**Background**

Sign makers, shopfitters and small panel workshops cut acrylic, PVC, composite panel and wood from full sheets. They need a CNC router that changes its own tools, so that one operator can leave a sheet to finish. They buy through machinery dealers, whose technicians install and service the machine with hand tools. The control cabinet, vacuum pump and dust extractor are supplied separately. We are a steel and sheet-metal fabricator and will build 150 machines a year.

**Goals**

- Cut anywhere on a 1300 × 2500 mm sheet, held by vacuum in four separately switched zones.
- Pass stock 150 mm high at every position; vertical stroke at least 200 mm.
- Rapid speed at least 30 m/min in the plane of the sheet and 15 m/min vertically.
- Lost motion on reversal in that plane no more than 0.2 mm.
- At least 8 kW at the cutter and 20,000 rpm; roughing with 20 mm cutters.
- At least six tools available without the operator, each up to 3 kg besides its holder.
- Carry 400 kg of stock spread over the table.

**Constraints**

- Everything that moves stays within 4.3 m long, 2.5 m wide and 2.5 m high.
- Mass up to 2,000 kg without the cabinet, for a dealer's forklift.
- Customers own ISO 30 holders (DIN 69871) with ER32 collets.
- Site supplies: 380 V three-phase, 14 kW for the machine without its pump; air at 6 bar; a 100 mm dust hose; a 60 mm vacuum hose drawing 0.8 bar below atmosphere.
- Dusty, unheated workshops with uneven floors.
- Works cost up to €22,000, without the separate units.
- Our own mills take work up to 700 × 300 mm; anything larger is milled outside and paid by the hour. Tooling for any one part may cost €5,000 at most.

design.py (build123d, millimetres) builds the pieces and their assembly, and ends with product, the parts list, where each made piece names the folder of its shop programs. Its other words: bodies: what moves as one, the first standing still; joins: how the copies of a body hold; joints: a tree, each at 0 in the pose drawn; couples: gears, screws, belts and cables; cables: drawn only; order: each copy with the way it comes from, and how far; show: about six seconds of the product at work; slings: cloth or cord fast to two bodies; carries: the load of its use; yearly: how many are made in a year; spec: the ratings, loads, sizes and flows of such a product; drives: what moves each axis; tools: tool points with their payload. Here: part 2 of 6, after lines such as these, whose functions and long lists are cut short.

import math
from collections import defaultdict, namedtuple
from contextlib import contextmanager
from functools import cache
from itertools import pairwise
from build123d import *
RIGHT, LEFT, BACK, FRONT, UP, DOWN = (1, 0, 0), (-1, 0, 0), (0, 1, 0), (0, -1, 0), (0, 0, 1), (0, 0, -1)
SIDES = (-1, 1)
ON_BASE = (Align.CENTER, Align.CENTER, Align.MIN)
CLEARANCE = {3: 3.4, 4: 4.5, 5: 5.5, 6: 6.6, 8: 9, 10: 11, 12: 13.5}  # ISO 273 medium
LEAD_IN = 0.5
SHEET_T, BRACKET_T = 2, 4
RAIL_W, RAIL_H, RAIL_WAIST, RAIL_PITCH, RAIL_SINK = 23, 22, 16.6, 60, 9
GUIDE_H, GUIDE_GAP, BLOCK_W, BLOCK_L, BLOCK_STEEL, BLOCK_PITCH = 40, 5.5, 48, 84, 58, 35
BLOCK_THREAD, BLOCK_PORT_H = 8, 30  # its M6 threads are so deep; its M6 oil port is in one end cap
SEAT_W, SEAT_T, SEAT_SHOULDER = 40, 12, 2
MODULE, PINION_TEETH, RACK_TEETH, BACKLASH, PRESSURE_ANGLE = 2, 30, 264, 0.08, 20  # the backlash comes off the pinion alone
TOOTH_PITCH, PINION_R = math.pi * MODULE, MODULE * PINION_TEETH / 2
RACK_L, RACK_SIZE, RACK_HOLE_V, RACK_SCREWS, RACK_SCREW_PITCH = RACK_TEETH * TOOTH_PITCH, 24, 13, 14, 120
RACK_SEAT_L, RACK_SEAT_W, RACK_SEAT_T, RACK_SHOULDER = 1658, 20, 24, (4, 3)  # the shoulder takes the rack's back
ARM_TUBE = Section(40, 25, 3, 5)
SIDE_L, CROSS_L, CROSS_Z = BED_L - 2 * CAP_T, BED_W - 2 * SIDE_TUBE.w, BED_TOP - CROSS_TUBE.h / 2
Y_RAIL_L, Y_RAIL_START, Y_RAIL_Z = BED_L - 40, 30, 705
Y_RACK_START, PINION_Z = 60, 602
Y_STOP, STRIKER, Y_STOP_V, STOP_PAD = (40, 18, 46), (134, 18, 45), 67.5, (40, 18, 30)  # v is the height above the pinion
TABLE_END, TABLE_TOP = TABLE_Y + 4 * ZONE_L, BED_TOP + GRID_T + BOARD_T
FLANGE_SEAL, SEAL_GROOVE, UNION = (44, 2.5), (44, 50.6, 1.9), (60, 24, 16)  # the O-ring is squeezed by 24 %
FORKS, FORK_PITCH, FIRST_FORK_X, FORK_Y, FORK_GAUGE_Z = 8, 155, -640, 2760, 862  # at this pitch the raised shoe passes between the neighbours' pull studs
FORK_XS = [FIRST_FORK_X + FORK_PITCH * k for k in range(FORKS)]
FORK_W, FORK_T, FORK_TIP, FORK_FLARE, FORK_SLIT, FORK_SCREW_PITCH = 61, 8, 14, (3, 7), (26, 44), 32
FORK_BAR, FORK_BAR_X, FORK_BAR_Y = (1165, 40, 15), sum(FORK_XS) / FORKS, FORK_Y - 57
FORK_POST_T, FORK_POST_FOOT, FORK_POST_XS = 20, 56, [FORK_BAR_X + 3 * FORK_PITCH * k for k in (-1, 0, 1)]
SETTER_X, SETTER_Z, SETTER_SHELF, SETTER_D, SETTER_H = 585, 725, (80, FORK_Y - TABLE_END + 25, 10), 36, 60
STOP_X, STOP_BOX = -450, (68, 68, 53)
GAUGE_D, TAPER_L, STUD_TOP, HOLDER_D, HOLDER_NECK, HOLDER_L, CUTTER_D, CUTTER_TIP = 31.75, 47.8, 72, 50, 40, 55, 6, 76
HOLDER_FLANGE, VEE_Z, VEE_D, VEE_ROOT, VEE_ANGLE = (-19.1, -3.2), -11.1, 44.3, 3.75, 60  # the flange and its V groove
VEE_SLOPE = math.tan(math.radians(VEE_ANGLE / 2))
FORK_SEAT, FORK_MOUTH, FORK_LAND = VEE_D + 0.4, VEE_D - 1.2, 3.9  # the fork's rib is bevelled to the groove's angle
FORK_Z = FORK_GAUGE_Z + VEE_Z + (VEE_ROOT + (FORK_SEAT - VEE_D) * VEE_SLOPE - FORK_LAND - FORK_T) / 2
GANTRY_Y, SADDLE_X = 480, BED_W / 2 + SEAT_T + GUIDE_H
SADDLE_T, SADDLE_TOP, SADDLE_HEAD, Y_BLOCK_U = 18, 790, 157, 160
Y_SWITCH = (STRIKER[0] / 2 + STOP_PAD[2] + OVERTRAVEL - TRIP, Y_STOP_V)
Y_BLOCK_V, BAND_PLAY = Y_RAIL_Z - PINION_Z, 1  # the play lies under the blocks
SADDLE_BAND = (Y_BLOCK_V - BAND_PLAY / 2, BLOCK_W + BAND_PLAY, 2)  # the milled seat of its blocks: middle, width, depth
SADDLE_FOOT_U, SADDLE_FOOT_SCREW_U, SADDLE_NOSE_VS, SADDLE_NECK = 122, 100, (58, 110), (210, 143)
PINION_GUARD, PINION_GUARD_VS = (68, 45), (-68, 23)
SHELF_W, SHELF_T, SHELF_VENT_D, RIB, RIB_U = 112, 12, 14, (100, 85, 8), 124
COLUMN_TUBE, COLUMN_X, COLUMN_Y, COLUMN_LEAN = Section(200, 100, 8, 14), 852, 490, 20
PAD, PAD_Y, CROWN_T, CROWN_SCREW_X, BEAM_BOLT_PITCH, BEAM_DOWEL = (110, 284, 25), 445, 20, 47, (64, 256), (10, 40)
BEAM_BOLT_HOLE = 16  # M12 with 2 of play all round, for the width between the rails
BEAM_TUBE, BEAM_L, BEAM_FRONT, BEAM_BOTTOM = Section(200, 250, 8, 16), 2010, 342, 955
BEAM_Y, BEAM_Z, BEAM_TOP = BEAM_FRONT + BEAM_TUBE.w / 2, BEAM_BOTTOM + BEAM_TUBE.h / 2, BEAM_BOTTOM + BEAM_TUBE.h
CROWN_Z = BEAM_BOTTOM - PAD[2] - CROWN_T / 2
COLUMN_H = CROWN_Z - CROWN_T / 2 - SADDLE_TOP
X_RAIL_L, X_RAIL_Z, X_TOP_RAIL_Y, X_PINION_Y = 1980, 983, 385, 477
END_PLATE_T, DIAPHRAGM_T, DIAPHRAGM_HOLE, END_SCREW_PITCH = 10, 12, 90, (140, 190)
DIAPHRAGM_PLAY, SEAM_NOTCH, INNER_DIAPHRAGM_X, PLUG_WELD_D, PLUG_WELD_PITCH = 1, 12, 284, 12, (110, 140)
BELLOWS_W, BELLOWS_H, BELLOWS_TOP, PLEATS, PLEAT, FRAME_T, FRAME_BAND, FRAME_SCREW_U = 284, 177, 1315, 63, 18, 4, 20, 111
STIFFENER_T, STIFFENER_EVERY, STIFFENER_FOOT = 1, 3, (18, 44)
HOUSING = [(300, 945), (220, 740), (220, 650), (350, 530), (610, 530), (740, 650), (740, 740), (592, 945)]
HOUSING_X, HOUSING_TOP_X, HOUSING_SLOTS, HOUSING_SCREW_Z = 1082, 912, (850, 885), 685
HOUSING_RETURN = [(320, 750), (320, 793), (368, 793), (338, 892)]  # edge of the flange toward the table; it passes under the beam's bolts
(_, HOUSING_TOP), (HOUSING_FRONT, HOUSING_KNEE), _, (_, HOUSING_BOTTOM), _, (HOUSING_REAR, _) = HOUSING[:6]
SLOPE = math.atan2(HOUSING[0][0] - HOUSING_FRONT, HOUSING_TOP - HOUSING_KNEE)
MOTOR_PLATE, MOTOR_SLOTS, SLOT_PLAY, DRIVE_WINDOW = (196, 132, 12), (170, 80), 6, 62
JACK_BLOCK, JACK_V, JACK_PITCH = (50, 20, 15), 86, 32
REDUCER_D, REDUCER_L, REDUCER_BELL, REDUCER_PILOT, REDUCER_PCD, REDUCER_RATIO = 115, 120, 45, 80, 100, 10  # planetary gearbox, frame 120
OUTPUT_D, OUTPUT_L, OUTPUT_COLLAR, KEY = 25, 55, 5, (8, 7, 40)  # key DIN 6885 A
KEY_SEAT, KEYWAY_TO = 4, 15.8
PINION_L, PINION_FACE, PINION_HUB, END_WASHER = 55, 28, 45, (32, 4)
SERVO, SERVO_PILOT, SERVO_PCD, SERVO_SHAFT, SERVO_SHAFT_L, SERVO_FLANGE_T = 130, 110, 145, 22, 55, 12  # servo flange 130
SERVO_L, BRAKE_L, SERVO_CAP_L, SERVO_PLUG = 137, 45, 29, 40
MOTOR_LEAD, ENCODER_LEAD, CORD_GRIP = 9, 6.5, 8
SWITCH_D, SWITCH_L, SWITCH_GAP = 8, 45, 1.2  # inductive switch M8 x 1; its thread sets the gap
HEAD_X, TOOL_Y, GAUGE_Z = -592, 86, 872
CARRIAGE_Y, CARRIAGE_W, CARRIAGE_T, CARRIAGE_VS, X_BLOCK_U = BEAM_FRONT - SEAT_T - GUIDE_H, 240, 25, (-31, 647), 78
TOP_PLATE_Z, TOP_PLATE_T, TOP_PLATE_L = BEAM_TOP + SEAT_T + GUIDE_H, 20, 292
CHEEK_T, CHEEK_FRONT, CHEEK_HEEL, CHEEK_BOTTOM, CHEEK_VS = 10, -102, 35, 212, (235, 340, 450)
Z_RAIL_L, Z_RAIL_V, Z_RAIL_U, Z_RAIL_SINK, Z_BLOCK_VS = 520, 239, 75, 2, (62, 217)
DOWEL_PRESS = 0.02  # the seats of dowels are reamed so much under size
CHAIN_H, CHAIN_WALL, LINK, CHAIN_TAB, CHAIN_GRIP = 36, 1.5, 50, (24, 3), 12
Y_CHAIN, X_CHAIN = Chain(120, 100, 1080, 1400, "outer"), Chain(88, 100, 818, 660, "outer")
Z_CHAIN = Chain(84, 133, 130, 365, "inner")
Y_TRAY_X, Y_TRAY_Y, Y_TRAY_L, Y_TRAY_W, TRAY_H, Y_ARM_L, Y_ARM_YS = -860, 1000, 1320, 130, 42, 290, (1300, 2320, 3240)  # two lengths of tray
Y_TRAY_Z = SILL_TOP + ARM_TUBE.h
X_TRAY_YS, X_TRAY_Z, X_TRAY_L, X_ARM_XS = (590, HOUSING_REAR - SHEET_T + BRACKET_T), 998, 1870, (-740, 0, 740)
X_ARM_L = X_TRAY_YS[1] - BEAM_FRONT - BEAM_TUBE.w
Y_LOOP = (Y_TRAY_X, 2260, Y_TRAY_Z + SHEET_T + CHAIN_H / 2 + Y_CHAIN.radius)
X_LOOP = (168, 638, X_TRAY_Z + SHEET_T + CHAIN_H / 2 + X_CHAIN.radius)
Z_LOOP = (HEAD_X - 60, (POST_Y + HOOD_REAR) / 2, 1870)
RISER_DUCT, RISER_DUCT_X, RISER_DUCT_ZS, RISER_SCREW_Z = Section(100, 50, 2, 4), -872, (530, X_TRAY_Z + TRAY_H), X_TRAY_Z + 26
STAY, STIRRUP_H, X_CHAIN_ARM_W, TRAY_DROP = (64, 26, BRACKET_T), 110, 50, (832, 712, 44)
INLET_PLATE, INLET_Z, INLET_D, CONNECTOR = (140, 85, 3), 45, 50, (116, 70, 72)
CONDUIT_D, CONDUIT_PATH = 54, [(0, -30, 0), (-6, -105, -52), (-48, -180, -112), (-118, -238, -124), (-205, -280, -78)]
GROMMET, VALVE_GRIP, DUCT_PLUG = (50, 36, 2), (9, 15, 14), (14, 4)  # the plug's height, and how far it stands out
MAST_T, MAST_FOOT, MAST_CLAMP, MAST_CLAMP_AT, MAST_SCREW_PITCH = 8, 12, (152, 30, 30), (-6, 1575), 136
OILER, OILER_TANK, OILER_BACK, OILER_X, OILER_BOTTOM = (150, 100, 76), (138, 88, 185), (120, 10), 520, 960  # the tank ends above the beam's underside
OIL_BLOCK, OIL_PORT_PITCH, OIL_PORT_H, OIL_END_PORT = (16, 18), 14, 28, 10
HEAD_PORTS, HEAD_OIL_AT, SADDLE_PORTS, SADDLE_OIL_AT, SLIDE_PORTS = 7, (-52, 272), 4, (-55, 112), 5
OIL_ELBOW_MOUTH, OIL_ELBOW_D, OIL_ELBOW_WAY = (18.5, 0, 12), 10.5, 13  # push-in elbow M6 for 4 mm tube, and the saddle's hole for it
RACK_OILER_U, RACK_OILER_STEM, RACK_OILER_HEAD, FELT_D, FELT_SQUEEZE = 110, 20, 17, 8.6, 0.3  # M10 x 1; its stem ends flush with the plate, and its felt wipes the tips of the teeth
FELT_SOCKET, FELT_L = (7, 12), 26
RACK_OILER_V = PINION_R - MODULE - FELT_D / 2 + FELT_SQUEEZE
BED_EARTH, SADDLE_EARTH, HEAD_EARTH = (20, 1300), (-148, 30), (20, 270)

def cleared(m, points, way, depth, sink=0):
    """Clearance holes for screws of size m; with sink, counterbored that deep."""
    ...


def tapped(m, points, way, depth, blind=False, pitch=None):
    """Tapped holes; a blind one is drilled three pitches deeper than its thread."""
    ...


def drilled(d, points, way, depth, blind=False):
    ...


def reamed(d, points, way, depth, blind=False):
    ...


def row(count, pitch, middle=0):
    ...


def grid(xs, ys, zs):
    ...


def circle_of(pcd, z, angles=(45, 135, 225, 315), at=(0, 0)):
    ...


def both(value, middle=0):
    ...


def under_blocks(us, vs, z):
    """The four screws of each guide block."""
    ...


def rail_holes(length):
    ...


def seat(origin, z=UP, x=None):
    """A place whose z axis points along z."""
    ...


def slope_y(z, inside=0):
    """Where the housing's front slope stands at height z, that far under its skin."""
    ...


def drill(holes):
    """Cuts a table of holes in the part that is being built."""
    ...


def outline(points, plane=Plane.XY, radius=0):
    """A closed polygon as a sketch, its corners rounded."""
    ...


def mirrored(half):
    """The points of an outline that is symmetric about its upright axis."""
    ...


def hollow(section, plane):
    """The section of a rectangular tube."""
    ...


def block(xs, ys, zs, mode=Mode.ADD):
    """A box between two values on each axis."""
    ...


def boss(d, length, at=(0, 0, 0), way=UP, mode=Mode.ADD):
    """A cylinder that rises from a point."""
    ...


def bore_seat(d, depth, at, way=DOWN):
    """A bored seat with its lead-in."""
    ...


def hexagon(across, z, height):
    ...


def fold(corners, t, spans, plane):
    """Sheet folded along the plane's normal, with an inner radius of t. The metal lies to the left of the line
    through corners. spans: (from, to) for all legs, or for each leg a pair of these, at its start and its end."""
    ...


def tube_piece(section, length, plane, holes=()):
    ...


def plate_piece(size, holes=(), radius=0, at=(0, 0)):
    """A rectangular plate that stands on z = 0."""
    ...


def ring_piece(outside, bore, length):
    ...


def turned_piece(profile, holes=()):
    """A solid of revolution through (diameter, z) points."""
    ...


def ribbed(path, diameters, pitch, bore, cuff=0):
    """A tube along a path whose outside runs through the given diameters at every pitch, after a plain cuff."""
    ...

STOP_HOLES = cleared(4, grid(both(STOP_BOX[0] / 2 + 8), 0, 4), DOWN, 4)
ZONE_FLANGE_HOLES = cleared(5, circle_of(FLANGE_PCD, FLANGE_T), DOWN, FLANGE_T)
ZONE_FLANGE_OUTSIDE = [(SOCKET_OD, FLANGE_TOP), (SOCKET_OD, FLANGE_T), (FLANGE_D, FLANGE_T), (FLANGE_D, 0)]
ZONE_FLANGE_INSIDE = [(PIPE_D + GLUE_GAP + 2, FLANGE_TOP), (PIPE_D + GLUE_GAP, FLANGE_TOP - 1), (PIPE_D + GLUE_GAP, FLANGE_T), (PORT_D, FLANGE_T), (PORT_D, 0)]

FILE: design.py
def make_zone_flange():
    inner, outer, depth = SEAL_GROOVE
    with BuildPart() as flange:
        add(turned_piece(ZONE_FLANGE_OUTSIDE + ZONE_FLANGE_INSIDE[::-1], ZONE_FLANGE_HOLES))
        add(ring_piece(outer, inner, depth), mode=Mode.SUBTRACT)
    return flange.part


def make_o_ring(bore, cord):
    with BuildPart() as seal:
        Torus((bore + cord) / 2, cord / 2)
    return seal.part


# ================================================================ tool magazine
FORK_POST_U, FORK_POST_H = FORK_BAR_Y - TABLE_END, FORK_Z - FORK_BAR[2] - CROSS_Z
FORK_POST_HOLES = tapped(8, grid(both(10, FORK_POST_U), FORK_POST_H, FORK_POST_T / 2), FRONT, 18, blind=True)
FORK_BAR_FIXING = cleared(8, [(x - FORK_BAR_X, h.at[0] - FORK_POST_U, FORK_BAR[2]) for x in FORK_POST_XS for h in FORK_POST_HOLES], DOWN, FORK_BAR[2])
FORK_HOLES = cleared(6, grid(row(2, FORK_SCREW_PITCH), FORK_BAR_Y - FORK_Y, FORK_T), DOWN, FORK_T)
FORK_BAR_HOLES = FORK_BAR_FIXING + tapped(6, [(x - FORK_BAR_X + h.at[0], 0, FORK_BAR[2]) for x in FORK_XS for h in FORK_HOLES], DOWN, FORK_BAR[2])


def make_fork_post():
    """Cranked back from the last bearer, so that the lowered shoe clears the magazine at the table's end."""
    (near, far), foot, knee = both(FORK_BAR[1] / 2, FORK_POST_U), FORK_POST_FOOT / 2, 20
    with BuildPart() as post:
        extrude(outline([(0, -foot), (far - 2 * knee, -foot), (far, 2 * knee - foot), (far, FORK_POST_H), (near, FORK_POST_H), (near, foot + knee), (near - knee, foot), (0, foot)]), FORK_POST_T)
        drill(FORK_POST_HOLES)
    return post.part


def make_fork_bar():
    return plate_piece(FORK_BAR, FORK_BAR_HOLES)


FORK_BEVEL_H = (FORK_T - FORK_LAND) / 2
FORK_BEVEL = FORK_BEVEL_H / VEE_SLOPE


def fork_mouth(wider=0):
    """The way from the seat out past the tips, as one side's corners."""
    x, flare = FORK_MOUTH / 2 + wider, math.atan2(*FORK_FLARE)
    knee, end = FORK_TIP - FORK_FLARE[1] - wider * math.tan(flare / 2), FORK_TIP + FORK_FLARE[1]
    return [(x, 0), (x, knee), (x + (end - knee) * math.tan(flare), end)]


def make_fork_blank():
    back, (slit_w, slit_l) = FORK_BAR_Y - FORK_Y - 14, FORK_SLIT
    with BuildPart() as blank:
        with BuildSketch() as plan:
            add(outline(mirrored([(FORK_W / 2, back), (FORK_W / 2, FORK_TIP)]), radius=2))
            add(outline(mirrored(fork_mouth())), mode=Mode.SUBTRACT)
            Circle(FORK_SEAT / 2, mode=Mode.SUBTRACT)
            SlotOverall(2 * slit_l, slit_w, rotation=90, mode=Mode.SUBTRACT)
        extrude(plan.sketch, FORK_T)
    return blank.part


def make_tool_fork():
    """Two prongs spring into the holder's V groove; their bevels find it from 1.5 high or low, and the slit lets them open."""
    with BuildPart() as fork:
        add(make_fork_blank())
        for way in (UP, DOWN):
            land = Plane((0, 0, (FORK_T + way[2] * FORK_LAND) / 2), (way[2], 0, 0), way)
            with Locations(land):
                Cone(FORK_SEAT / 2, FORK_SEAT / 2 + FORK_BEVEL, FORK_BEVEL_H, align=ON_BASE, mode=Mode.SUBTRACT)
            loft([outline(mirrored(fork_mouth()), land), outline(mirrored(fork_mouth(FORK_BEVEL)), land.offset(FORK_BEVEL_H))], mode=Mode.SUBTRACT)
        drill(FORK_HOLES)
    return fork.part


def holder_taper(play=0):
    """The 7:24 taper and pull stud, from the gauge line up."""
    tip = GAUGE_D - TAPER_L * 7 / 24
    return [(GAUGE_D, 0), (tip, TAPER_L), (13 + play, TAPER_L), (13 + play, STUD_TOP + play), (0, STUD_TOP + play)]


def make_tool_holder():
    (low, high), root, rim = HOLDER_FLANGE, both(VEE_ROOT / 2, VEE_Z), both((VEE_ROOT + (HOLDER_D - VEE_D) * VEE_SLOPE) / 2, VEE_Z)
    with BuildPart() as holder:
        add(turned_piece([(0, -CUTTER_TIP), (CUTTER_D, -CUTTER_TIP), (CUTTER_D, -HOLDER_L), (HOLDER_D - 8, -HOLDER_L), (HOLDER_D, 4 - HOLDER_L), (HOLDER_D, -31), (HOLDER_NECK, -30),
                          (HOLDER_NECK, low), (HOLDER_D, low), (HOLDER_D, rim[0]), (VEE_D, root[0]), (VEE_D, root[1]), (HOLDER_D, rim[1]), (HOLDER_D, high), (GAUGE_D, high), *holder_taper()]))
        with Locations((0, 0, -HOLDER_L)), PolarLocations(HOLDER_D / 2, 6):  # spanner slots of the nut
            Box(5, 6, 12, align=ON_BASE, mode=Mode.SUBTRACT)
        with Locations((0, 0, STUD_TOP - 11)):  # the neck that the drawbar grips
            add(ring_piece(14, 9, 6), mode=Mode.SUBTRACT)
    return holder.part


SETTER_HOLES = cleared(5, grid(both(SETTER_D / 2 + 8), 0, 8), DOWN, 8)
SETTER_V = FORK_Y - TABLE_END - SETTER_SHELF[1] / 2
SETTER_SHELF_HOLES = tapped(5, [(h.at[0], SETTER_V, SETTER_SHELF[2]) for h in SETTER_HOLES], DOWN, SETTER_SHELF[2])


def make_setter_shelf():
    return plate_piece(SETTER_SHELF, SETTER_SHELF_HOLES, 3)


def make_tool_setter():
    with BuildPart() as setter:
        with BuildSketch():
            SlotOverall(SETTER_D + 32, SETTER_D + 2)
        extrude(amount=8)
        add(turned_piece([(0, 0), (SETTER_D, 0), (SETTER_D, SETTER_H - 20), (14, SETTER_H - 16), (14, SETTER_H - 6), (24, SETTER_H - 6), (24, SETTER_H), (0, SETTER_H)]))
        drill(SETTER_HOLES)
    return setter.part


def make_stop_box():
    with BuildPart() as box:
        add(plate_piece(STOP_BOX, radius=5))
        add(plate_piece((STOP_BOX[0] + 32, 20, 4), STOP_HOLES, 4))
    return box.part


def make_stop_button():
    return turned_piece([(0, 0), (29, 0), (29, 11), (18, 11), (18, 20), (40, 20), (40, 31), (28, 39), (0, 39)])


# ================================================================ guides and rack drive
def rail_section(play=0):
    w, waist, h = RAIL_W / 2 + play, RAIL_WAIST / 2 + play, RAIL_H
    return outline(mirrored([(w, 0), (w, 0.45 * h), (waist, 0.58 * h), (waist, 0.68 * h), (w, 0.8 * h), (w, 0.95 * h + play), (w - 1, h + play)]), Plane.YZ)


def rail_screw_holes(length):
    return cleared(6, grid(rail_holes(length), 0, RAIL_H), DOWN, RAIL_H, sink=RAIL_SINK)


def rail(length):
    with BuildPart() as bar:
        extrude(rail_section(), length / 2, both=True)
        drill(rail_screw_holes(length))
    return bar.part


def make_y_rail():
    return rail(Y_RAIL_L)


def make_x_rail():
    return rail(X_RAIL_L)


def make_z_rail():
    return rail(Z_RAIL_L)


ELBOW_OFFSET = BLOCK_L / 2 + OIL_ELBOW_MOUTH[2]
BLOCK_PORT = tapped(6, [(BLOCK_L / 2, 0, BLOCK_PORT_H)], LEFT, 6, blind=True)
BLOCK_HOLES = tapped(6, under_blocks([0], [0], GUIDE_H), DOWN, BLOCK_THREAD, blind=True) + BLOCK_PORT


def make_guide_block():
    with BuildPart() as guide:
        block(both(BLOCK_STEEL / 2), both(BLOCK_W / 2), (GUIDE_GAP, GUIDE_H))
        block(both(BLOCK_L / 2), both(BLOCK_W / 2 - 1), (GUIDE_GAP, GUIDE_H - 2))  # end caps with wipers
        extrude(rail_section(0.15), BLOCK_L, both=True, mode=Mode.SUBTRACT)
        drill(BLOCK_HOLES)
    return guide.part


RACK_HOLES = cleared(6, grid(row(RACK_SCREWS, RACK_SCREW_PITCH), RACK_HOLE_V, RACK_SIZE), DOWN, RACK_SIZE, sink=7)


Y_RACK_HOLES = [h._replace(at=(h.at[0] + x, *h.at[1:])) for x in row(2, RACK_L) for h in RACK_HOLES]


def rack(lengths, holes):
    """The pitch line lies on the x axis; the teeth point to -y, and each end is half a gap."""
    flank, half = math.tan(math.radians(PRESSURE_ANGLE)) * MODULE, TOOTH_PITCH / 4
    tooth = [(-half - 1.25 * flank, 1.25 * MODULE), (flank - half, -MODULE), (half - flank, -MODULE), (half + 1.25 * flank, 1.25 * MODULE)]
    teeth = [(x + u, v) for x in row(lengths * RACK_TEETH, TOOTH_PITCH) for u, v in tooth]
    end, back = ((lengths - 1) * RACK_L + RACK_SEAT_L) / 2, RACK_SIZE - MODULE
    with BuildPart() as bar:
        extrude(outline([(-end, 1.25 * MODULE), *teeth, (end, 1.25 * MODULE), (end, back), (-end, back)]), RACK_SIZE)
        drill(holes)
    return bar.part


def make_x_rack():
    return rack(1, RACK_HOLES)


def make_y_rack():
    return rack(2, Y_RACK_HOLES)


def gear_section():
    """Involute teeth, the first on +x."""
    alpha = math.radians(PRESSURE_ANGLE)
    base, root, tip = PINION_R * math.cos(alpha), PINION_R - 1.25 * MODULE, PINION_R + MODULE
    involute = lambda r: math.tan(math.acos(base / r)) - math.acos(base / r)
    half = lambda r: (TOOTH_PITCH / 2 - BACKLASH) / (2 * PINION_R) + involute(PINION_R) - involute(max(r, base))
    point = lambda r, a: (r * math.cos(a), r * math.sin(a))
    radii, pitch = [base + (tip - base) * k / 4 for k in range(5)], 2 * math.pi / PINION_TEETH
    with BuildSketch() as sketch:
        with BuildLine():
            for a in (k * pitch for k in range(PINION_TEETH)):
                for s in SIDES:
                    Line(point(root, a + s * half(root)), point(base, a + s * half(base)))
                    Spline(*[point(r, a + s * half(r)) for r in radii])
                ThreePointArc(point(tip, a - half(tip)), point(tip, a), point(tip, a + half(tip)))
                ThreePointArc(point(root, a + half(root)), point(root, a + pitch / 2), point(root, a + pitch - half(root)))
        make_face()
    return sketch.sketch


def make_pinion():
    with BuildPart() as pinion:
        extrude(gear_section(), PINION_FACE)
        boss(PINION_HUB, PINION_L)
        bore_seat(OUTPUT_D, PINION_L, (0, 0, PINION_L))
        block((0, KEYWAY_TO), both(KEY[0] / 2), (0, PINION_L), Mode.SUBTRACT)
    return pinion.part


END_WASHER_OUTSIDE = [(END_WASHER[0] - 1, END_WASHER[1]), (END_WASHER[0], END_WASHER[1] - 0.5), (END_WASHER[0], 0)]
END_WASHER_HOLES = cleared(8, [(0, 0, END_WASHER[1])], DOWN, END_WASHER[1])


def make_end_washer():
    return turned_piece([(0, END_WASHER[1]), *END_WASHER_OUTSIDE, (0, 0)], END_WASHER_HOLES)


def key_section(plane):
    with BuildSketch(plane) as sketch:
        SlotOverall(KEY[2], KEY[0], rotation=90)
    return sketch.sketch


KEY_PLANE = Plane((OUTPUT_D / 2 - KEY_SEAT, 0, -(OUTPUT_L + OUTPUT_COLLAR) / 2), BACK, RIGHT)


def make_key():
    with BuildPart() as key:
        extrude(key_section(Plane.XY), KEY[1])
    return key.part


MOTOR_PLATE_REDUCER = cleared(10, circle_of(REDUCER_PCD, 0), UP, MOTOR_PLATE[2])
MOTOR_PLATE_JACK = tapped(6, [(0, MOTOR_PLATE[1] / 2, MOTOR_PLATE[2] / 2)], FRONT, 17, blind=True)
MOTOR_PLATE_SLOTS = cleared(8, grid(row(2, MOTOR_SLOTS[0]), row(2, MOTOR_SLOTS[1]), MOTOR_PLATE[2]), DOWN, MOTOR_PLATE[2])
MOTOR_PLATE_HOLES = MOTOR_PLATE_REDUCER + MOTOR_PLATE_JACK


def make_motor_plate():
    """A jack screw draws the pinion into mesh; four screws in slots then hold the plate."""
    with BuildPart() as plate:
        add(plate_piece(MOTOR_PLATE, MOTOR_PLATE_HOLES, 6))
        with BuildSketch(), GridLocations(*MOTOR_SLOTS, 2, 2):
            SlotCenterToCenter(SLOT_PLAY, CLEARANCE[8], rotation=90)
        extrude(amount=MOTOR_PLATE[2], mode=Mode.SUBTRACT)
        bore_seat(REDUCER_PILOT, MOTOR_PLATE[2], (0, 0, MOTOR_PLATE[2]))
    return plate.part


JACK_FIXING = cleared(6, grid(row(2, JACK_PITCH), 0, JACK_BLOCK[2]), DOWN, JACK_BLOCK[2])
JACK_SCREW = cleared(6, [(0, JACK_BLOCK[1] / 2, MOTOR_PLATE[2] / 2)], FRONT, JACK_BLOCK[1])
JACK_BLOCK_HOLES = JACK_FIXING + JACK_SCREW


def make_jack_block():
    return plate_piece(JACK_BLOCK, JACK_BLOCK_HOLES)


def drive_holes(z, depth, middle=0, way=1):
    """The threads for a motor plate and its jack block; way is the side on which the rack lies."""
    return (tapped(8, grid(row(2, MOTOR_SLOTS[0]), row(2, MOTOR_SLOTS[1], middle), z), DOWN, depth)
            + tapped(6, grid(row(2, JACK_PITCH), middle + way * JACK_V, z), DOWN, depth))


REDUCER_HOLES = tapped(10, circle_of(REDUCER_PCD, 0), UP, 16, blind=True) + tapped(8, circle_of(SERVO_PCD, REDUCER_L), DOWN, 16, blind=True)
OUTPUT_HOLES = tapped(8, [(0, 0, -OUTPUT_L)], UP, 19, blind=True)
SUN_Z, INPUT_D = 50, 46


def make_reducer_housing():
    with BuildPart() as housing:
        boss(REDUCER_D, REDUCER_L - REDUCER_BELL)
        boss(REDUCER_PILOT - 0.03, 4, way=DOWN)
        chamfer(housing.edges().group_by(Axis.Z)[0], LEAD_IN)
        with Locations((0, 0, REDUCER_L - REDUCER_BELL)):
            add(plate_piece((SERVO, SERVO, REDUCER_BELL), radius=8))
        bore_seat(SERVO_PILOT, 7, (0, 0, REDUCER_L))
        boss(INPUT_D + 0.2, REDUCER_L, mode=Mode.SUBTRACT)
        boss(35.2, 4, way=DOWN, mode=Mode.SUBTRACT)
        drill(REDUCER_HOLES)
    return housing.part


def make_reducer_output():
    with BuildPart() as shaft:
        add(turned_piece([(0, -OUTPUT_L), (OUTPUT_D - 1, -OUTPUT_L), (OUTPUT_D - 0.02, LEAD_IN - OUTPUT_L), (OUTPUT_D - 0.02, -OUTPUT_COLLAR), (35, -OUTPUT_COLLAR),
                          (35, 0.1), (INPUT_D, 0.1), (INPUT_D, SUN_Z - 0.2), (0, SUN_Z - 0.2)], OUTPUT_HOLES))
        extrude(key_section(KEY_PLANE), KEY[1], mode=Mode.SUBTRACT)
    return shaft.part


def make_reducer_input():
    """Sun shaft with the clamp hub for the motor."""
    with BuildPart() as hub:
        boss(INPUT_D, REDUCER_L - 10 - SUN_Z, (0, 0, SUN_Z))
        bore_seat(SERVO_SHAFT, SERVO_SHAFT_L - 8, (0, 0, REDUCER_L - 10))
    return hub.part


SERVO_HOLES = cleared(8, circle_of(SERVO_PCD, SERVO_FLANGE_T), DOWN, SERVO_FLANGE_T)


def servo_plugs(length):
    """The mouths of the power and the encoder plug."""
    return [(SERVO / 2 + SERVO_PLUG, 0, length - z) for z in (SERVO_CAP_L + 24, SERVO_CAP_L / 2)]


def servo(length):
    half, notch, body = SERVO / 2, SERVO / 2 - 26, length - SERVO_CAP_L
    with BuildPart() as motor:
        add(plate_piece((SERVO, SERVO, SERVO_FLANGE_T), SERVO_HOLES, 8))
        boss(SERVO_PILOT - 0.03, 6, way=DOWN)
        chamfer(motor.edges().group_by(Axis.Z)[0], LEAD_IN)
        extrude(outline(mirrored([(notch, -half), (notch, -notch - 8), (notch + 8, -notch), (half, -notch), (half, notch), (notch + 8, notch), (notch, notch + 8), (notch, half)])), body)
        boss(SERVO - 26, length)  # encoder cap
        for d, lead, (x, y, z) in zip((30, 22), (MOTOR_LEAD, ENCODER_LEAD), servo_plugs(length)):  # keyed plugs, each with its cord grip
            boss(d, x - CORD_GRIP, (0, y, z), RIGHT)
            with Locations(seat((x - CORD_GRIP, y, z), RIGHT)):
                Cone(d / 2 - 3, lead / 2, CORD_GRIP, align=ON_BASE)
        boss(SERVO_SHAFT + 0.2, 16, (0, 0, -6), mode=Mode.SUBTRACT)
        boss(60.6, SERVO_L - SERVO_CAP_L - 20, (0, 0, 10), mode=Mode.SUBTRACT)
    return motor.part


def make_servo_motor():
    return servo(SERVO_L)


def make_brake_servo_motor():
    return servo(SERVO_L + BRAKE_L)


def make_servo_rotor():
    top = SERVO_L - SERVO_CAP_L - 10.2
    return turned_piece([(0, -SERVO_SHAFT_L), (SERVO_SHAFT - 1, -SERVO_SHAFT_L), (SERVO_SHAFT, LEAD_IN - SERVO_SHAFT_L), (SERVO_SHAFT, 10.2), (60, 10.2), (60, top), (0, top)])


def oil_block_holes(ports):
    return cleared(5, grid(both(OIL_PORT_PITCH * (ports + 1) / 2), 0, OIL_BLOCK[1]), DOWN, OIL_BLOCK[1])


def oil_port(ports, k):
    return row(ports, OIL_PORT_PITCH)[k], 0, OIL_PORT_H


def oil_distributor(ports):
    """Push-in ports for 4 mm tube; behind each outlet sits a metering valve."""
    with BuildPart() as distributor:
        add(plate_piece((OIL_PORT_PITCH * (ports + 2), *OIL_BLOCK), oil_block_holes(ports), 2))
        for k in range(ports):
            boss(9, OIL_PORT_H, oil_port(ports, k), DOWN)
    return distributor.part


def make_head_oil_distributor():
    return oil_distributor(HEAD_PORTS)


def make_saddle_oil_distributor():
    return oil_distributor(SADDLE_PORTS)


SLIDE_OIL_INLET = (-OIL_PORT_PITCH * (SLIDE_PORTS + 2) / 2 - OIL_END_PORT, 0, OIL_BLOCK[1] / 2)


def make_slide_oil_distributor():
    """Its inlet is in its end, low enough to pass under the hood's edge."""
    with BuildPart() as distributor:
        add(oil_distributor(SLIDE_PORTS))
        boss(9, OIL_END_PORT, SLIDE_OIL_INLET, RIGHT)
    return distributor.part


def make_oil_elbow():
    reach, _, axis = OIL_ELBOW_MOUTH
    with BuildPart() as elbow:
        boss(6, 5, way=DOWN)
        hexagon(10, 0, 4)
        boss(OIL_ELBOW_D - 1, axis + OIL_ELBOW_D / 2 + 0.5)
        boss(OIL_ELBOW_D, reach, OIL_ELBOW_MOUTH, LEFT)
    return elbow.part


def make_rack_oiler():
    """A hollow stem with a push-in port, and a socket that the felt is pressed into."""
    with BuildPart() as oiler:
        boss(10, RACK_OILER_STEM, way=DOWN)
        hexagon(13, 0, 5)
        boss(9.8, RACK_OILER_HEAD)
        boss(*FELT_SOCKET, (0, 0, -RACK_OILER_STEM), mode=Mode.SUBTRACT)
    return oiler.part


def make_oiler_felt():
    shank, top, root, tip = FELT_SOCKET[0] + FELT_SQUEEZE, FELT_SOCKET[1] - RACK_OILER_STEM, -RACK_OILER_STEM, -RACK_OILER_STEM - FELT_L
    return turned_piece([(0, top), (shank, top), (shank, root), (FELT_D, root), (FELT_D, tip + 2), (FELT_D - 2, tip), (0, tip)])


def make_home_switch():
    """Senses toward -z."""
    return turned_piece([(0, 0), (SWITCH_D - 1, 0), (SWITCH_D, 1), (SWITCH_D, SWITCH_L - 5), (SWITCH_D - 2, SWITCH_L - 5), (SWITCH_D - 2, SWITCH_L), (0, SWITCH_L)])


# ================================================================ side supports; u runs along the bed, v up from the pinion
SADDLE_NOSE, SADDLE_FOOT = GANTRY_Y - HOUSING_FRONT - SHEET_T, HOUSING_BOTTOM + SHEET_T - PINION_Z
SADDLE_OUTLINE = mirrored([(SADDLE_FOOT_U, SADDLE_FOOT), *((SADDLE_NOSE, v) for v in SADDLE_NOSE_VS), SADDLE_NECK, (SADDLE_HEAD, SADDLE_NECK[1]), (SADDLE_HEAD, SADDLE_TOP - PINION_Z)])
SADDLE_FIXING = cleared(6, under_blocks(both(Y_BLOCK_U), [Y_BLOCK_V], SADDLE_T), DOWN, SADDLE_T + SADDLE_BAND[2])
SADDLE_HOLES = (SADDLE_FIXING + drive_holes(SADDLE_T, SADDLE_T + SADDLE_BAND[2]) + tapped(SWITCH_D, grid(both(Y_SWITCH[0]), Y_SWITCH[1], SADDLE_T), DOWN, SADDLE_T + SADDLE_BAND[2], pitch=1)
                + tapped(5, [(SADDLE_OIL_AT[0] + h.at[0], SADDLE_OIL_AT[1], SADDLE_T) for h in oil_block_holes(SADDLE_PORTS)], DOWN, SADDLE_T + SADDLE_BAND[2])
                + drilled(OIL_ELBOW_WAY, grid(both(Y_BLOCK_U - ELBOW_OFFSET), Y_BLOCK_V, SADDLE_T), DOWN, SADDLE_T + SADDLE_BAND[2])
                + tapped(10, [(RACK_OILER_U, RACK_OILER_V, SADDLE_T)], DOWN, SADDLE_T + SADDLE_BAND[2], pitch=1)
                + tapped(6, [(*SADDLE_EARTH, SADDLE_T)], DOWN, SADDLE_T + SADDLE_BAND[2])
                + tapped(5, grid(both(SADDLE_FOOT_SCREW_U), SADDLE_FOOT, SADDLE_T / 2), BACK, 10, blind=True)
                + [h for s in SIDES for h in tapped(5, [(s * SADDLE_NOSE, HOUSING_SCREW_Z - PINION_Z, SADDLE_T / 2)], (-s, 0, 0), 10, blind=True)])


def make_saddle_blank():
    with BuildPart() as blank:
        with BuildSketch(Plane.XY.offset(SADDLE_T)):
            add(outline(SADDLE_OUTLINE))
            with Locations((0, SADDLE_FOOT)):
                SlotCenterToCenter(-2 * SADDLE_FOOT, 2 * DRIVE_WINDOW, rotation=90, mode=Mode.SUBTRACT)
        extrude(amount=-SADDLE_T - SADDLE_BAND[2])
    return blank.part


def make_saddle():
    """Rests on two blocks by the upper shoulder of its band, and carries the Y drive, whose pinion reaches through the notch."""
    v, width, depth = SADDLE_BAND
    with BuildPart() as saddle:
        add(make_saddle_blank())
        block(both(SADDLE_NOSE), both(width / 2, v), (-depth, 0), Mode.SUBTRACT)
        drill(SADDLE_HOLES)
    return saddle.part


def make_striker():
    """Meets the pads of the bed's stops."""
    return plate_piece(STRIKER)


def make_pinion_guard():
    """Boxes the pinion in on the bed's side of the saddle, up to the rack's teeth."""
    (half, depth), (low, high), relief = PINION_GUARD, PINION_GUARD_VS, 2 * SHEET_T + 1
    with BuildPart() as guard:
        fold([(-half, 0), (-half, -depth), (half, -depth), (half, 0)], SHEET_T, (-high, -low - relief), Plane.XZ)
        fold([(low, 0), (low, -depth), (high, -depth)], SHEET_T, both(half - relief), Plane.YZ)
    return guard.part


def make_saddle_shelf():
    """The hole vents the column that stands on it."""
    return plate_piece((SHELF_W, 2 * SADDLE_HEAD, SHELF_T), drilled(SHELF_VENT_D, [(0, 0, SHELF_T)], DOWN, SHELF_T))


def make_saddle_rib():
    with BuildPart() as rib:
        extrude(outline([(0, 0), (RIB[0], 0), (RIB[0], -8), (8, -RIB[1]), (0, -RIB[1])]), RIB[2] / 2, both=True)
    return rib.part


LEAN = math.radians(COLUMN_LEAN)
COLUMN_L = COLUMN_H / math.cos(LEAN)


def make_column():
    with BuildPart() as column:
        extrude(hollow(COLUMN_TUBE, Plane.XY), 2 * COLUMN_L, both=True)
        for z, keep in ((0, Keep.TOP), (COLUMN_L, Keep.BOTTOM)):
            split(bisect_by=Plane((0, 0, z), z_dir=(math.sin(LEAN), 0, math.cos(LEAN))), keep=keep)
    return column.part


FRONT_BOLT_Y, REAR_BOLT_Y = row(2, BEAM_BOLT_PITCH[1])


def beam_bolts(y, z):
    return grid(row(2, BEAM_BOLT_PITCH[0]), y, z)

def beam_dowel(z, depth, press=0):
    """Only the left support gets the dowel; the right one finds its place by the rails."""
    return reamed(BEAM_DOWEL[0] - press, [(0, REAR_BOLT_Y, z)], DOWN, depth)


INTO_SLOPE = (0, math.cos(SLOPE), -math.sin(SLOPE))
CROWN_FRONT = slope_y(CROWN_Z, SHEET_T) - PAD_Y
CROWN_FIXING = drilled(BEAM_BOLT_HOLE, beam_bolts(FRONT_BOLT_Y, -CROWN_T / 2), UP, CROWN_T)  # from below, because the X rail lies above
CROWN_HOLES = (CROWN_FIXING + tapped(12, beam_bolts(REAR_BOLT_Y, CROWN_T / 2), DOWN, CROWN_T) + beam_dowel(CROWN_T / 2, CROWN_T, DOWEL_PRESS)
               + tapped(5, grid(both(CROWN_SCREW_X), CROWN_FRONT, 0), INTO_SLOPE, 10, blind=True))


def make_crown_plate():
    """Tops the column; its front end is mitred to the housing's slope."""
    half, lean = CROWN_T / 2, CROWN_T / 2 * math.tan(SLOPE)
    with BuildPart() as crown:
        extrude(outline([(CROWN_FRONT - lean, -half), (PAD[1] / 2, -half), (PAD[1] / 2, half), (CROWN_FRONT + lean, half)], Plane.YZ), PAD[0] / 2, both=True)
        drill(CROWN_HOLES)
    return crown.part


def on_saddle(y, z):
    return y - GANTRY_Y, z - PINION_Z


HOUSING_W, HOUSING_TOP_W = HOUSING_X - SADDLE_X, HOUSING_TOP_X - SADDLE_X
HOUSING_HOLES = (cleared(5, [(SADDLE_T / 2, *on_saddle(HOUSING_FRONT, HOUSING_SCREW_Z))], BACK, SHEET_T)
                 + cleared(5, grid(SADDLE_T / 2, both(SADDLE_FOOT_SCREW_U), HOUSING_BOTTOM - PINION_Z), UP, SHEET_T)
                 + cleared(5, [Vector(COLUMN_X - CROWN_SCREW_X - SADDLE_X, *on_saddle(PAD_Y + CROWN_FRONT, CROWN_Z)) - Vector(INTO_SLOPE) * SHEET_T], INTO_SLOPE, SHEET_T))


def make_right_housing_wrap():
    """Front, floor and back of the drive housing; the back stands off the saddle to let the cables in."""
    full, knee, top = HOUSING_W - SHEET_T, HOUSING_W - 2 * SHEET_T, HOUSING_TOP_W - 1.5 * SHEET_T
    low, high = (x - SADDLE_X for x in HOUSING_SLOTS)
    spans = [((0, top), (0, knee)), ((0, knee + 1.5), (0, full)), ((0, full),) * 2, ((0, full),) * 2, ((low, full),) * 2, ((low, full), (low, knee + 1.5)), ((high, knee), (high, top))]
    with BuildPart() as wrap:
        fold([on_saddle(*p) for p in HOUSING], SHEET_T, spans, Plane.YZ)
        drill(HOUSING_HOLES)
    return wrap.part


def make_left_housing_wrap():
    return mirror(make_right_housing_wrap(), Plane.YZ)


def make_right_housing_side():
    corners = [on_saddle(*p) for p in HOUSING]
    wide, narrow = (-corners[-2][0], -corners[1][0]), (-corners[-1][0], -corners[0][0])
    with BuildPart() as side:
        fold([(HOUSING_W, corners[3][1]), (HOUSING_W, corners[1][1]), (HOUSING_TOP_W, corners[0][1])], SHEET_T, [(wide, wide), (wide, narrow)], Plane.XZ)
        for a, b in (corners[2:4], corners[5:3:-1]):
            extrude(outline([a, b, (a[0], b[1])], Plane.YZ), HOUSING_W, mode=Mode.SUBTRACT)
    return side.part


def make_left_housing_side():
    return mirror(make_right_housing_side(), Plane.YZ)


def make_housing_return():
    on_slope = [(slope_y(z, SHEET_T), z) for _, z in (HOUSING_RETURN[-1], HOUSING_RETURN[0])]
    with BuildPart() as flange:
        extrude(outline([on_saddle(*p) for p in HOUSING_RETURN + on_slope]), SHEET_T)
    return flange.part


# ================================================================ beam
PLUG_WELD_HOLES = ([h for s in SIDES for h in drilled(PLUG_WELD_D, grid(both(INNER_DIAPHRAGM_X), row(2, PLUG_WELD_PITCH[0]), s * BEAM_TUBE.h / 2), (0, 0, -s), BEAM_TUBE.wall)]
                   + drilled(PLUG_WELD_D, grid(both(INNER_DIAPHRAGM_X), BEAM_TUBE.w / 2, row(2, PLUG_WELD_PITCH[1])), FRONT, BEAM_TUBE.wall))


def make_beam():
    """The two inner diaphragms are plug-welded through its holes, which are then ground flush."""
    return tube_piece(BEAM_TUBE, BEAM_L, Plane.YZ, PLUG_WELD_HOLES)


def end_screws(z):
    return grid(row(2, END_SCREW_PITCH[0]), row(2, END_SCREW_PITCH[1]), z)


DIAPHRAGM_HOLES = tapped(6, end_screws(DIAPHRAGM_T), DOWN, DIAPHRAGM_T)


def make_diaphragm():
    """Keeps the beam's section square: at each end, over each column, and twice between them. It stands on the tube's floor; the notch passes the tube's seam."""
    w, h = (v - 2 * BEAM_TUBE.wall - DIAPHRAGM_PLAY for v in BEAM_TUBE[:2])
    with BuildPart() as plate:
        add(plate_piece((w, h, DIAPHRAGM_T), DIAPHRAGM_HOLES + drilled(DIAPHRAGM_HOLE, [(0, 0, DIAPHRAGM_T)], DOWN, DIAPHRAGM_T), BEAM_TUBE.r - BEAM_TUBE.wall + 2, (0, -DIAPHRAGM_PLAY / 2)))
        boss(SEAM_NOTCH, DIAPHRAGM_T, (0, BEAM_TUBE.wall - BEAM_TUBE.h / 2, 0), mode=Mode.SUBTRACT)
    return plate.part


PAD_FIXING = drilled(BEAM_BOLT_HOLE, beam_bolts(REAR_BOLT_Y, PAD[2]), DOWN, PAD[2])
PAD_HOLES = PAD_FIXING + tapped(12, beam_bolts(FRONT_BOLT_Y, PAD[2]), DOWN, PAD[2]) + beam_dowel(PAD[2], PAD[2])


def make_beam_pad():
    return plate_piece(PAD, PAD_HOLES)


FRAME_SCREW_Z = BELLOWS_TOP - FRAME_BAND / 2
END_PLATE_FIXING = cleared(6, end_screws(END_PLATE_T), DOWN, END_PLATE_T)
END_PLATE_FRAME = cleared(4, grid(both(FRAME_SCREW_U), FRAME_SCREW_Z - BEAM_Z, END_PLATE_T), DOWN, END_PLATE_T)


def make_beam_end_plate():
    w, h, top = BEAM_TUBE.w / 2, BEAM_TUBE.h / 2, BELLOWS_TOP - BEAM_Z
    with BuildPart() as plate:
        extrude(outline(mirrored([(w, -h), (w, top - BELLOWS_H), (BELLOWS_W / 2, top - BELLOWS_H), (BELLOWS_W / 2, top)]), radius=5), END_PLATE_T)
        drill(END_PLATE_FIXING + END_PLATE_FRAME)
    return plate.part


def arch(inset, band):
    """The corners of a band that lies over the beam, that far inside the bellows' outline."""
    outer, inner = BELLOWS_W / 2 - inset, BELLOWS_W / 2 - inset - band
    return mirrored([(inner, -inset - band), (inner, -BELLOWS_H), (outer, -BELLOWS_H), (outer, -inset)])


FRAME_HOLES = tapped(4, grid(both(FRAME_SCREW_U), FRAME_SCREW_Z - BELLOWS_TOP, FRAME_T), DOWN, FRAME_T)
BELLOWS_GAPS = [sorted((s * (BEAM_L / 2 - FRAME_T), HEAD_X + s * (CARRIAGE_W / 2 + CHEEK_T + FRAME_T))) for s in SIDES]


def make_bellows_frame():
    with BuildPart() as frame:
        extrude(outline(arch(0, FRAME_BAND)), FRAME_T)
        drill(FRAME_HOLES)
    return frame.part


def stiffener(z):
    """Stands on the top rail and on the beam, straddles the rack and the stops, and is led by the beam's sides."""
    side, rim, (near, far) = BEAM_TUBE.w / 2 + 1, BELLOWS_W / 2 - 1, STIFFENER_FOOT
    rail_u, deck = X_TOP_RAIL_Y + SEAT_W / 2 - BEAM_Y, BEAM_TOP - BELLOWS_TOP
    rail_top, over_rack = deck + SEAT_T + RAIL_H, deck + RACK_SEAT_T + RACK_SIZE + 8
    return outline([(-rim, -BELLOWS_H), (-side, -BELLOWS_H), (-side, rail_top), (rail_u, rail_top), (rail_u, over_rack), (near, over_rack), (near, deck), (far, deck),
                    (far, -FRAME_BAND - 2), (side, -FRAME_BAND - 2), (side, -BELLOWS_H), (rim, -BELLOWS_H), (rim, -1), (-rim, -1)], Plane.XY.offset(z))


def bellows(length):
    """Pleats between two flat cuffs; every third has a PVC stiffener, which carries it."""
    cuff, cloth = 1, 2
    flank = (length - 2 * cuff) / (2 * PLEATS)
    ridges = [Wire.make_polygon([(u, v, cuff + k * flank) for u, v in arch(PLEAT * (1 - k % 2), cloth)]) for k in range(2 * PLEATS + 1)]
    with BuildPart() as cover:
        add(Solid.make_loft(ridges, ruled=True), clean=False)
        extrude([outline(arch(0, FRAME_BAND), Plane.XY.offset(z)).face() for z in (0, length - cuff)], cuff, clean=False)
        extrude([stiffener(cuff + k * flank - STIFFENER_T / 2).face() for k in range(STIFFENER_EVERY, 2 * PLEATS, 2 * STIFFENER_EVERY)], STIFFENER_T, clean=False)
    return cover.part


def make_left_bellows():
    return bellows(BELLOWS_GAPS[0][1] - BELLOWS_GAPS[0][0])


def make_right_bellows():
    return bellows(BELLOWS_GAPS[1][1] - BELLOWS_GAPS[1][0])


# ================================================================ cable carriers
def chain_tabs(chain):
    """The holes of the fixed and of the moving end tab, from the side that faces away from what carries it."""
    out = 1 if chain.tabs == "outer" else -1
    level = chain.radius + out * (CHAIN_H / 2 - CHAIN_TAB[1])
    return [cleared(5, grid(-run - CHAIN_TAB[0] / 2, s * level, both(chain.width / 2 - 14)), (0, s * out, 0), CHAIN_TAB[1]) for s, run in zip(SIDES, (chain.fixed, chain.moving))]


def gripped(at, size):
    """Diameter and place of each cable that runs along z through a rectangle of that size at at."""
    found, inward = [], Matrix(at.inverse().wrapped.Transformation())
    for line in CABLES:
        for a, b in pairwise(Vector(point).transform(inward) for _, point, _ in line["through"]):
            if a.Z * b.Z < 0 and math.hypot(a.X - b.X, a.Y - b.Y) < 0.2 and abs(a.X) < size[0] / 2 and abs(a.Y) < size[1] / 2:
                found.append((line["d"], (round(a.X, 1), round(a.Y, 1))))
    return found


def cable_grip(at, size):
    """A block about its origin, with a hole for each cable that it holds where it is placed."""
    with BuildPart() as grip:
        Box(*size)
        for d, point in gripped(at, size):
            boss(d, size[2], (*point, -size[2] / 2), mode=Mode.SUBTRACT)
    return grip.part


def drag_chain(chain, at):
    """An enclosed carrier: the loop round the origin, the fixed run at -y and the moving one at +y."""
    r, w = chain.radius, chain.width
    with BuildLine() as path:
        Line((-chain.fixed, -r), (0, -r))
        ThreePointArc((0, -r), (r, 0), (0, r))
        Line((0, r), (-chain.moving, r))
    line, start = Wire(path.edges()), Plane((-chain.fixed, -r, 0), BACK, RIGHT)
    with BuildPart() as seam:  # the gap between two links, with the pivots and the lids' catches beside it
        Box(2.5, CHAIN_H + 4, w + 4)
        Box(2.5, CHAIN_H - 1.6, w - 1.6, mode=Mode.SUBTRACT)
        Box(2.5, CHAIN_H + 4, w - 16)
        with Locations(*grid(12, 0, both(w / 2))):
            Cylinder(6, 1.6)
        with Locations(*grid(both(9), 0, both(w / 2 - 8))):
            Box(5, CHAIN_H + 4, 4)
    with BuildPart() as carrier:
        with BuildSketch(start):
            Rectangle(CHAIN_H, w)
            Rectangle(CHAIN_H - 2 * CHAIN_WALL, w - 2 * CHAIN_WALL, mode=Mode.SUBTRACT)
        sweep(path=line)
        for holes in chain_tabs(chain):
            (x, y, _), way = holes[0].at, holes[0].way[1]
            block(both(CHAIN_TAB[0] / 2, x), (y, y + way * CHAIN_TAB[1]), both(w / 2))
            drill(holes)
        for side, run in zip(SIDES, (chain.fixed, chain.moving)):
            end = seat((CHAIN_GRIP / 2 - run, side * r, 0), RIGHT)
            add(end * cable_grip(at * end, (CHAIN_H - 2 * CHAIN_WALL, w - 2 * CHAIN_WALL, CHAIN_GRIP)))
        places = [(line.length - s) / line.length for s in range(LINK // 2, int(line.length) - LINK // 2, LINK)]
        with Locations(*[seat(line @ t, UP, line % t) for t in places]):
            add(seam.part, mode=Mode.SUBTRACT)
    return carrier.part


def make_y_chain():
    return drag_chain(Y_CHAIN, Y_CHAIN_AT)


def make_x_chain():
    return drag_chain(X_CHAIN, X_CHAIN_AT)


def make_z_chain():
    return drag_chain(Z_CHAIN, Z_CHAIN_AT)


Y_CHAIN_AT, X_CHAIN_AT, Z_CHAIN_AT = seat(Y_LOOP, RIGHT), seat(X_LOOP, FRONT), seat(Z_LOOP, RIGHT, UP)


def moved(at, point):
    return tuple((at * Pos(point)).position)


def turned(at, way):
    return tuple(round(v, 9) for v in Vector(moved(at, way)) - at.position)


def under_tab(chain, chain_at, end, at):
    """Where the screws of a chain's tab meet the piece that is placed at at."""
    return [moved(at.inverse() * chain_at, Vector(h.at) + Vector(h.way) * h.depth) for h in chain_tabs(chain)[end]]


def tray(width, length, holes):
    with BuildPart() as trough:
        fold([(-width / 2, TRAY_H), (-width / 2, 0), (width / 2, 0), (width / 2, TRAY_H)], SHEET_T, both(length / 2), Plane.YZ)
        drill(holes)
    return trough.part


X_TRAY_W = X_TRAY_YS[1] - X_TRAY_YS[0]
Y_TRAY_AT, X_TRAY_AT = seat((Y_TRAY_X, Y_TRAY_Y + Y_TRAY_L / 2, Y_TRAY_Z), UP, BACK), Pos(0, sum(X_TRAY_YS) / 2, X_TRAY_Z)
X_TRAY_RISER, X_TRAY_OILER = (cleared(5, grid(both(half, x), X_TRAY_W / 2 - SHEET_T, RISER_SCREW_Z - X_TRAY_Z), BACK, SHEET_T) for half, x in ((30, RISER_DUCT_X), (50, OILER_X)))


def make_y_tray():
    return tray(Y_TRAY_W, Y_TRAY_L, cleared(5, under_tab(Y_CHAIN, Y_CHAIN_AT, 0, Y_TRAY_AT), DOWN, SHEET_T))


def make_x_tray():
    """The large holes let the oil lines, and the right-hand drive's cables, down to the saddles."""
    drop = drilled(TRAY_DROP[2], grid(both(TRAY_DROP[0]), TRAY_DROP[1] - sum(X_TRAY_YS) / 2, SHEET_T), DOWN, SHEET_T)
    return tray(X_TRAY_W, X_TRAY_L, cleared(5, under_tab(X_CHAIN, X_CHAIN_AT, 0, X_TRAY_AT), DOWN, SHEET_T) + X_TRAY_RISER + X_TRAY_OILER + drop)


def make_y_tray_arm():
    return tube_piece(ARM_TUBE, Y_ARM_L, Plane.YZ)


def make_x_tray_arm():
    return tube_piece(ARM_TUBE, X_ARM_L, Plane.XZ)


RISER_DUCT_L, RISER_DUCT_Y = RISER_DUCT_ZS[1] - RISER_DUCT_ZS[0], X_TRAY_YS[1] + RISER_DUCT.h / 2
RISER_DUCT_HOLES = cleared(5, [(h.at[0] - RISER_DUCT_X, -RISER_DUCT.h / 2, RISER_SCREW_Z - sum(RISER_DUCT_ZS) / 2) for h in X_TRAY_RISER], BACK, RISER_DUCT.wall)


def make_riser_duct():
    return tube_piece(RISER_DUCT, RISER_DUCT_L, Plane.XY, RISER_DUCT_HOLES)


DUCT_PLUGS_AT = [Pos(RISER_DUCT_X, RISER_DUCT_Y, z + s * (DUCT_PLUG[1] - DUCT_PLUG[0] / 2)) for s, z in zip(SIDES, RISER_DUCT_ZS)]


def make_duct_plug():
    """Split rubber in each end of the riser duct: it carries the cables, and keeps them off the edges."""
    with BuildPart() as plug:
        add(cable_grip(DUCT_PLUGS_AT[1], (*(v - 2 * RISER_DUCT.wall + 0.4 for v in RISER_DUCT[:2]), DUCT_PLUG[0])))
        fillet(plug.edges().filter_by(Axis.Z).filter_by(lambda e: abs(e.center().Y) > RISER_DUCT.h / 2 - RISER_DUCT.wall), RISER_DUCT.r - RISER_DUCT.wall)
    return plug.part


STAY_HOLES = cleared(5, [((STAY[0] - SADDLE_T) / 2, 0, STAY[2])], DOWN, STAY[2])


def make_duct_stay():
    return plate_piece(STAY, STAY_HOLES, 3)


STIRRUP_AT = Pos(Y_TRAY_X, RISER_DUCT_Y + RISER_DUCT.h / 2, Y_LOOP[2] + Y_CHAIN.radius + CHAIN_H / 2)
STIRRUP_HOLES = cleared(5, under_tab(Y_CHAIN, Y_CHAIN_AT, 1, STIRRUP_AT), UP, BRACKET_T)


def make_chain_stirrup():
    with BuildPart() as stirrup:
        fold([(0, STIRRUP_H), (0, 0), (STIRRUP_HOLES[0].at[1] + CHAIN_TAB[0] / 2, 0)], BRACKET_T, both(Y_CHAIN.width / 2), Plane.YZ)
        drill(STIRRUP_HOLES)
    return stirrup.part


CHAIN_ARM_AT = Pos(X_LOOP[0] - X_CHAIN.moving - X_CHAIN_ARM_W / 2, CARRIAGE_Y + TOP_PLATE_L, X_LOOP[2] + X_CHAIN.radius + CHAIN_H / 2)
CHAIN_ARM_H = TOP_PLATE_Z + TOP_PLATE_T - CHAIN_ARM_AT.position.Z
CHAIN_ARM_FIXING = cleared(6, grid(both(14), BRACKET_T, CHAIN_ARM_H - TOP_PLATE_T / 2), FRONT, BRACKET_T)
CHAIN_ARM_HOLES = cleared(5, under_tab(X_CHAIN, X_CHAIN_AT, 1, CHAIN_ARM_AT), UP, BRACKET_T)


def make_chain_arm():
    with BuildPart() as arm:
        fold([(0, CHAIN_ARM_H), (0, 0), (X_LOOP[1] + X_CHAIN.width / 2 - CHAIN_ARM_AT.position.Y, 0)], BRACKET_T, both(X_CHAIN_ARM_W / 2), Plane.YZ)
        drill(CHAIN_ARM_FIXING + CHAIN_ARM_HOLES)
    return arm.part


MAST_AT = CHAIN_ARM_AT * seat((0, BRACKET_T + MAST_T, 0), FRONT)
MAST_CLAMP_PLACE = Pos(HEAD_X + MAST_CLAMP_AT[0], MAST_AT.position.Y + MAST_CLAMP[1] / 2, MAST_CLAMP_AT[1])
MAST_HEAD = moved(MAST_AT.inverse(), MAST_CLAMP_PLACE.position)[:2]
MAST_FIXING = cleared(6, [(h.at[0], h.at[2], 0) for h in CHAIN_ARM_FIXING], UP, MAST_T)
MAST_HOLES = MAST_FIXING + tapped(5, grid(row(2, MAST_SCREW_PITCH, MAST_HEAD[0]), MAST_HEAD[1], 0), UP, MAST_T)
MAST_CLAMP_HOLES = cleared(5, grid(row(2, MAST_SCREW_PITCH), MAST_CLAMP[1] / 2, 0), FRONT, MAST_CLAMP[1])


def make_cable_mast():
    """Stands on the chain arm, and holds the cables that rise behind the X motor."""
    half, end, (low, high) = X_CHAIN_ARM_W / 2, MAST_HEAD[0] - MAST_CLAMP[0] / 2, both(MAST_CLAMP[2] / 2, MAST_HEAD[1])
    with BuildPart() as mast:
        extrude(outline([(-half, MAST_FOOT), (half, MAST_FOOT), (half, high), (end, high), (end, low), (-half, low)], radius=6), MAST_T)
        drill(MAST_HOLES)
    return mast.part


def make_mast_clamp():
    with BuildPart() as clamp:
        add(cable_grip(MAST_CLAMP_PLACE, MAST_CLAMP))
        drill(MAST_CLAMP_HOLES)
    return clamp.part


def make_inlet_plate():
    return plate_piece(INLET_PLATE, drilled(INLET_D + 0.5, [(0, 0, INLET_PLATE[2])], DOWN, INLET_PLATE[2]), at=(0, INLET_PLATE[1] / 2 - INLET_Z))


INLET_NECK, GLAND_L = 15, 27


def make_base_connector():
    """Its M50 neck points to +z, through the inlet plate."""
    with BuildPart() as connector:
        with Locations((0, 0, -CONNECTOR[1])):
            add(plate_piece((CONNECTOR[0], CONNECTOR[2], CONNECTOR[1]), radius=8))
        boss(INLET_D, INLET_NECK)
    return connector.part


def make_conduit_gland():
    with BuildPart() as gland:
        hexagon(CONDUIT_D + 12, 0, 10)
        boss(CONDUIT_D + 10, GLAND_L)
        chamfer(gland.edges().group_by(Axis.Z)[-1], 3)
        boss(INLET_D, GLAND_L, mode=Mode.SUBTRACT)
    return gland.part


CONDUIT_END = tuple((Vector(CONDUIT_PATH[-1]) - Vector(CONDUIT_PATH[-2]) + Vector(-20, 10, 20)).normalized())


def make_conduit():
    return ribbed(Edge.make_spline([Vector(p) for p in CONDUIT_PATH], [Vector(FRONT), Vector(CONDUIT_END)]), (CONDUIT_D, CONDUIT_D - 6), 9, CONDUIT_D - 9)


OILER_HOLES = tapped(5, [(h.at[0] - OILER_X, 0, 0) for h in X_TRAY_OILER], BACK, OILER_BACK[1])
OILER_HEAD_Z = OILER_BOTTOM + OILER_TANK[2] - RISER_SCREW_Z


def make_lubricator():
    """The pump head stands on a back plate, with the tank under it; the origin lies between its screws."""
    w, depth, h = OILER
    with BuildPart() as oiler:
        block(both(OILER_BACK[0] / 2), (0, OILER_BACK[1]), (-15, OILER_HEAD_Z))
        with Locations((0, depth / 2, OILER_HEAD_Z)):
            add(plate_piece(OILER, radius=10))
        with Locations((0, depth - OILER_TANK[1] / 2 - 0.5, OILER_HEAD_Z - OILER_TANK[2])):
            add(plate_piece(OILER_TANK, radius=14))
        boss(34, 10, (w / 4, depth / 2, OILER_HEAD_Z + h))
        drill(OILER_HOLES)
    return oiler.part


def make_grommet():
    outside, bore, lip = GROMMET
    return turned_piece([(bore, -lip), (outside - 3, -lip), (outside - 3, 0), (TRAY_DROP[2], 0), (TRAY_DROP[2], SHEET_T), (outside, SHEET_T), (outside, SHEET_T + lip), (bore, SHEET_T + lip)])
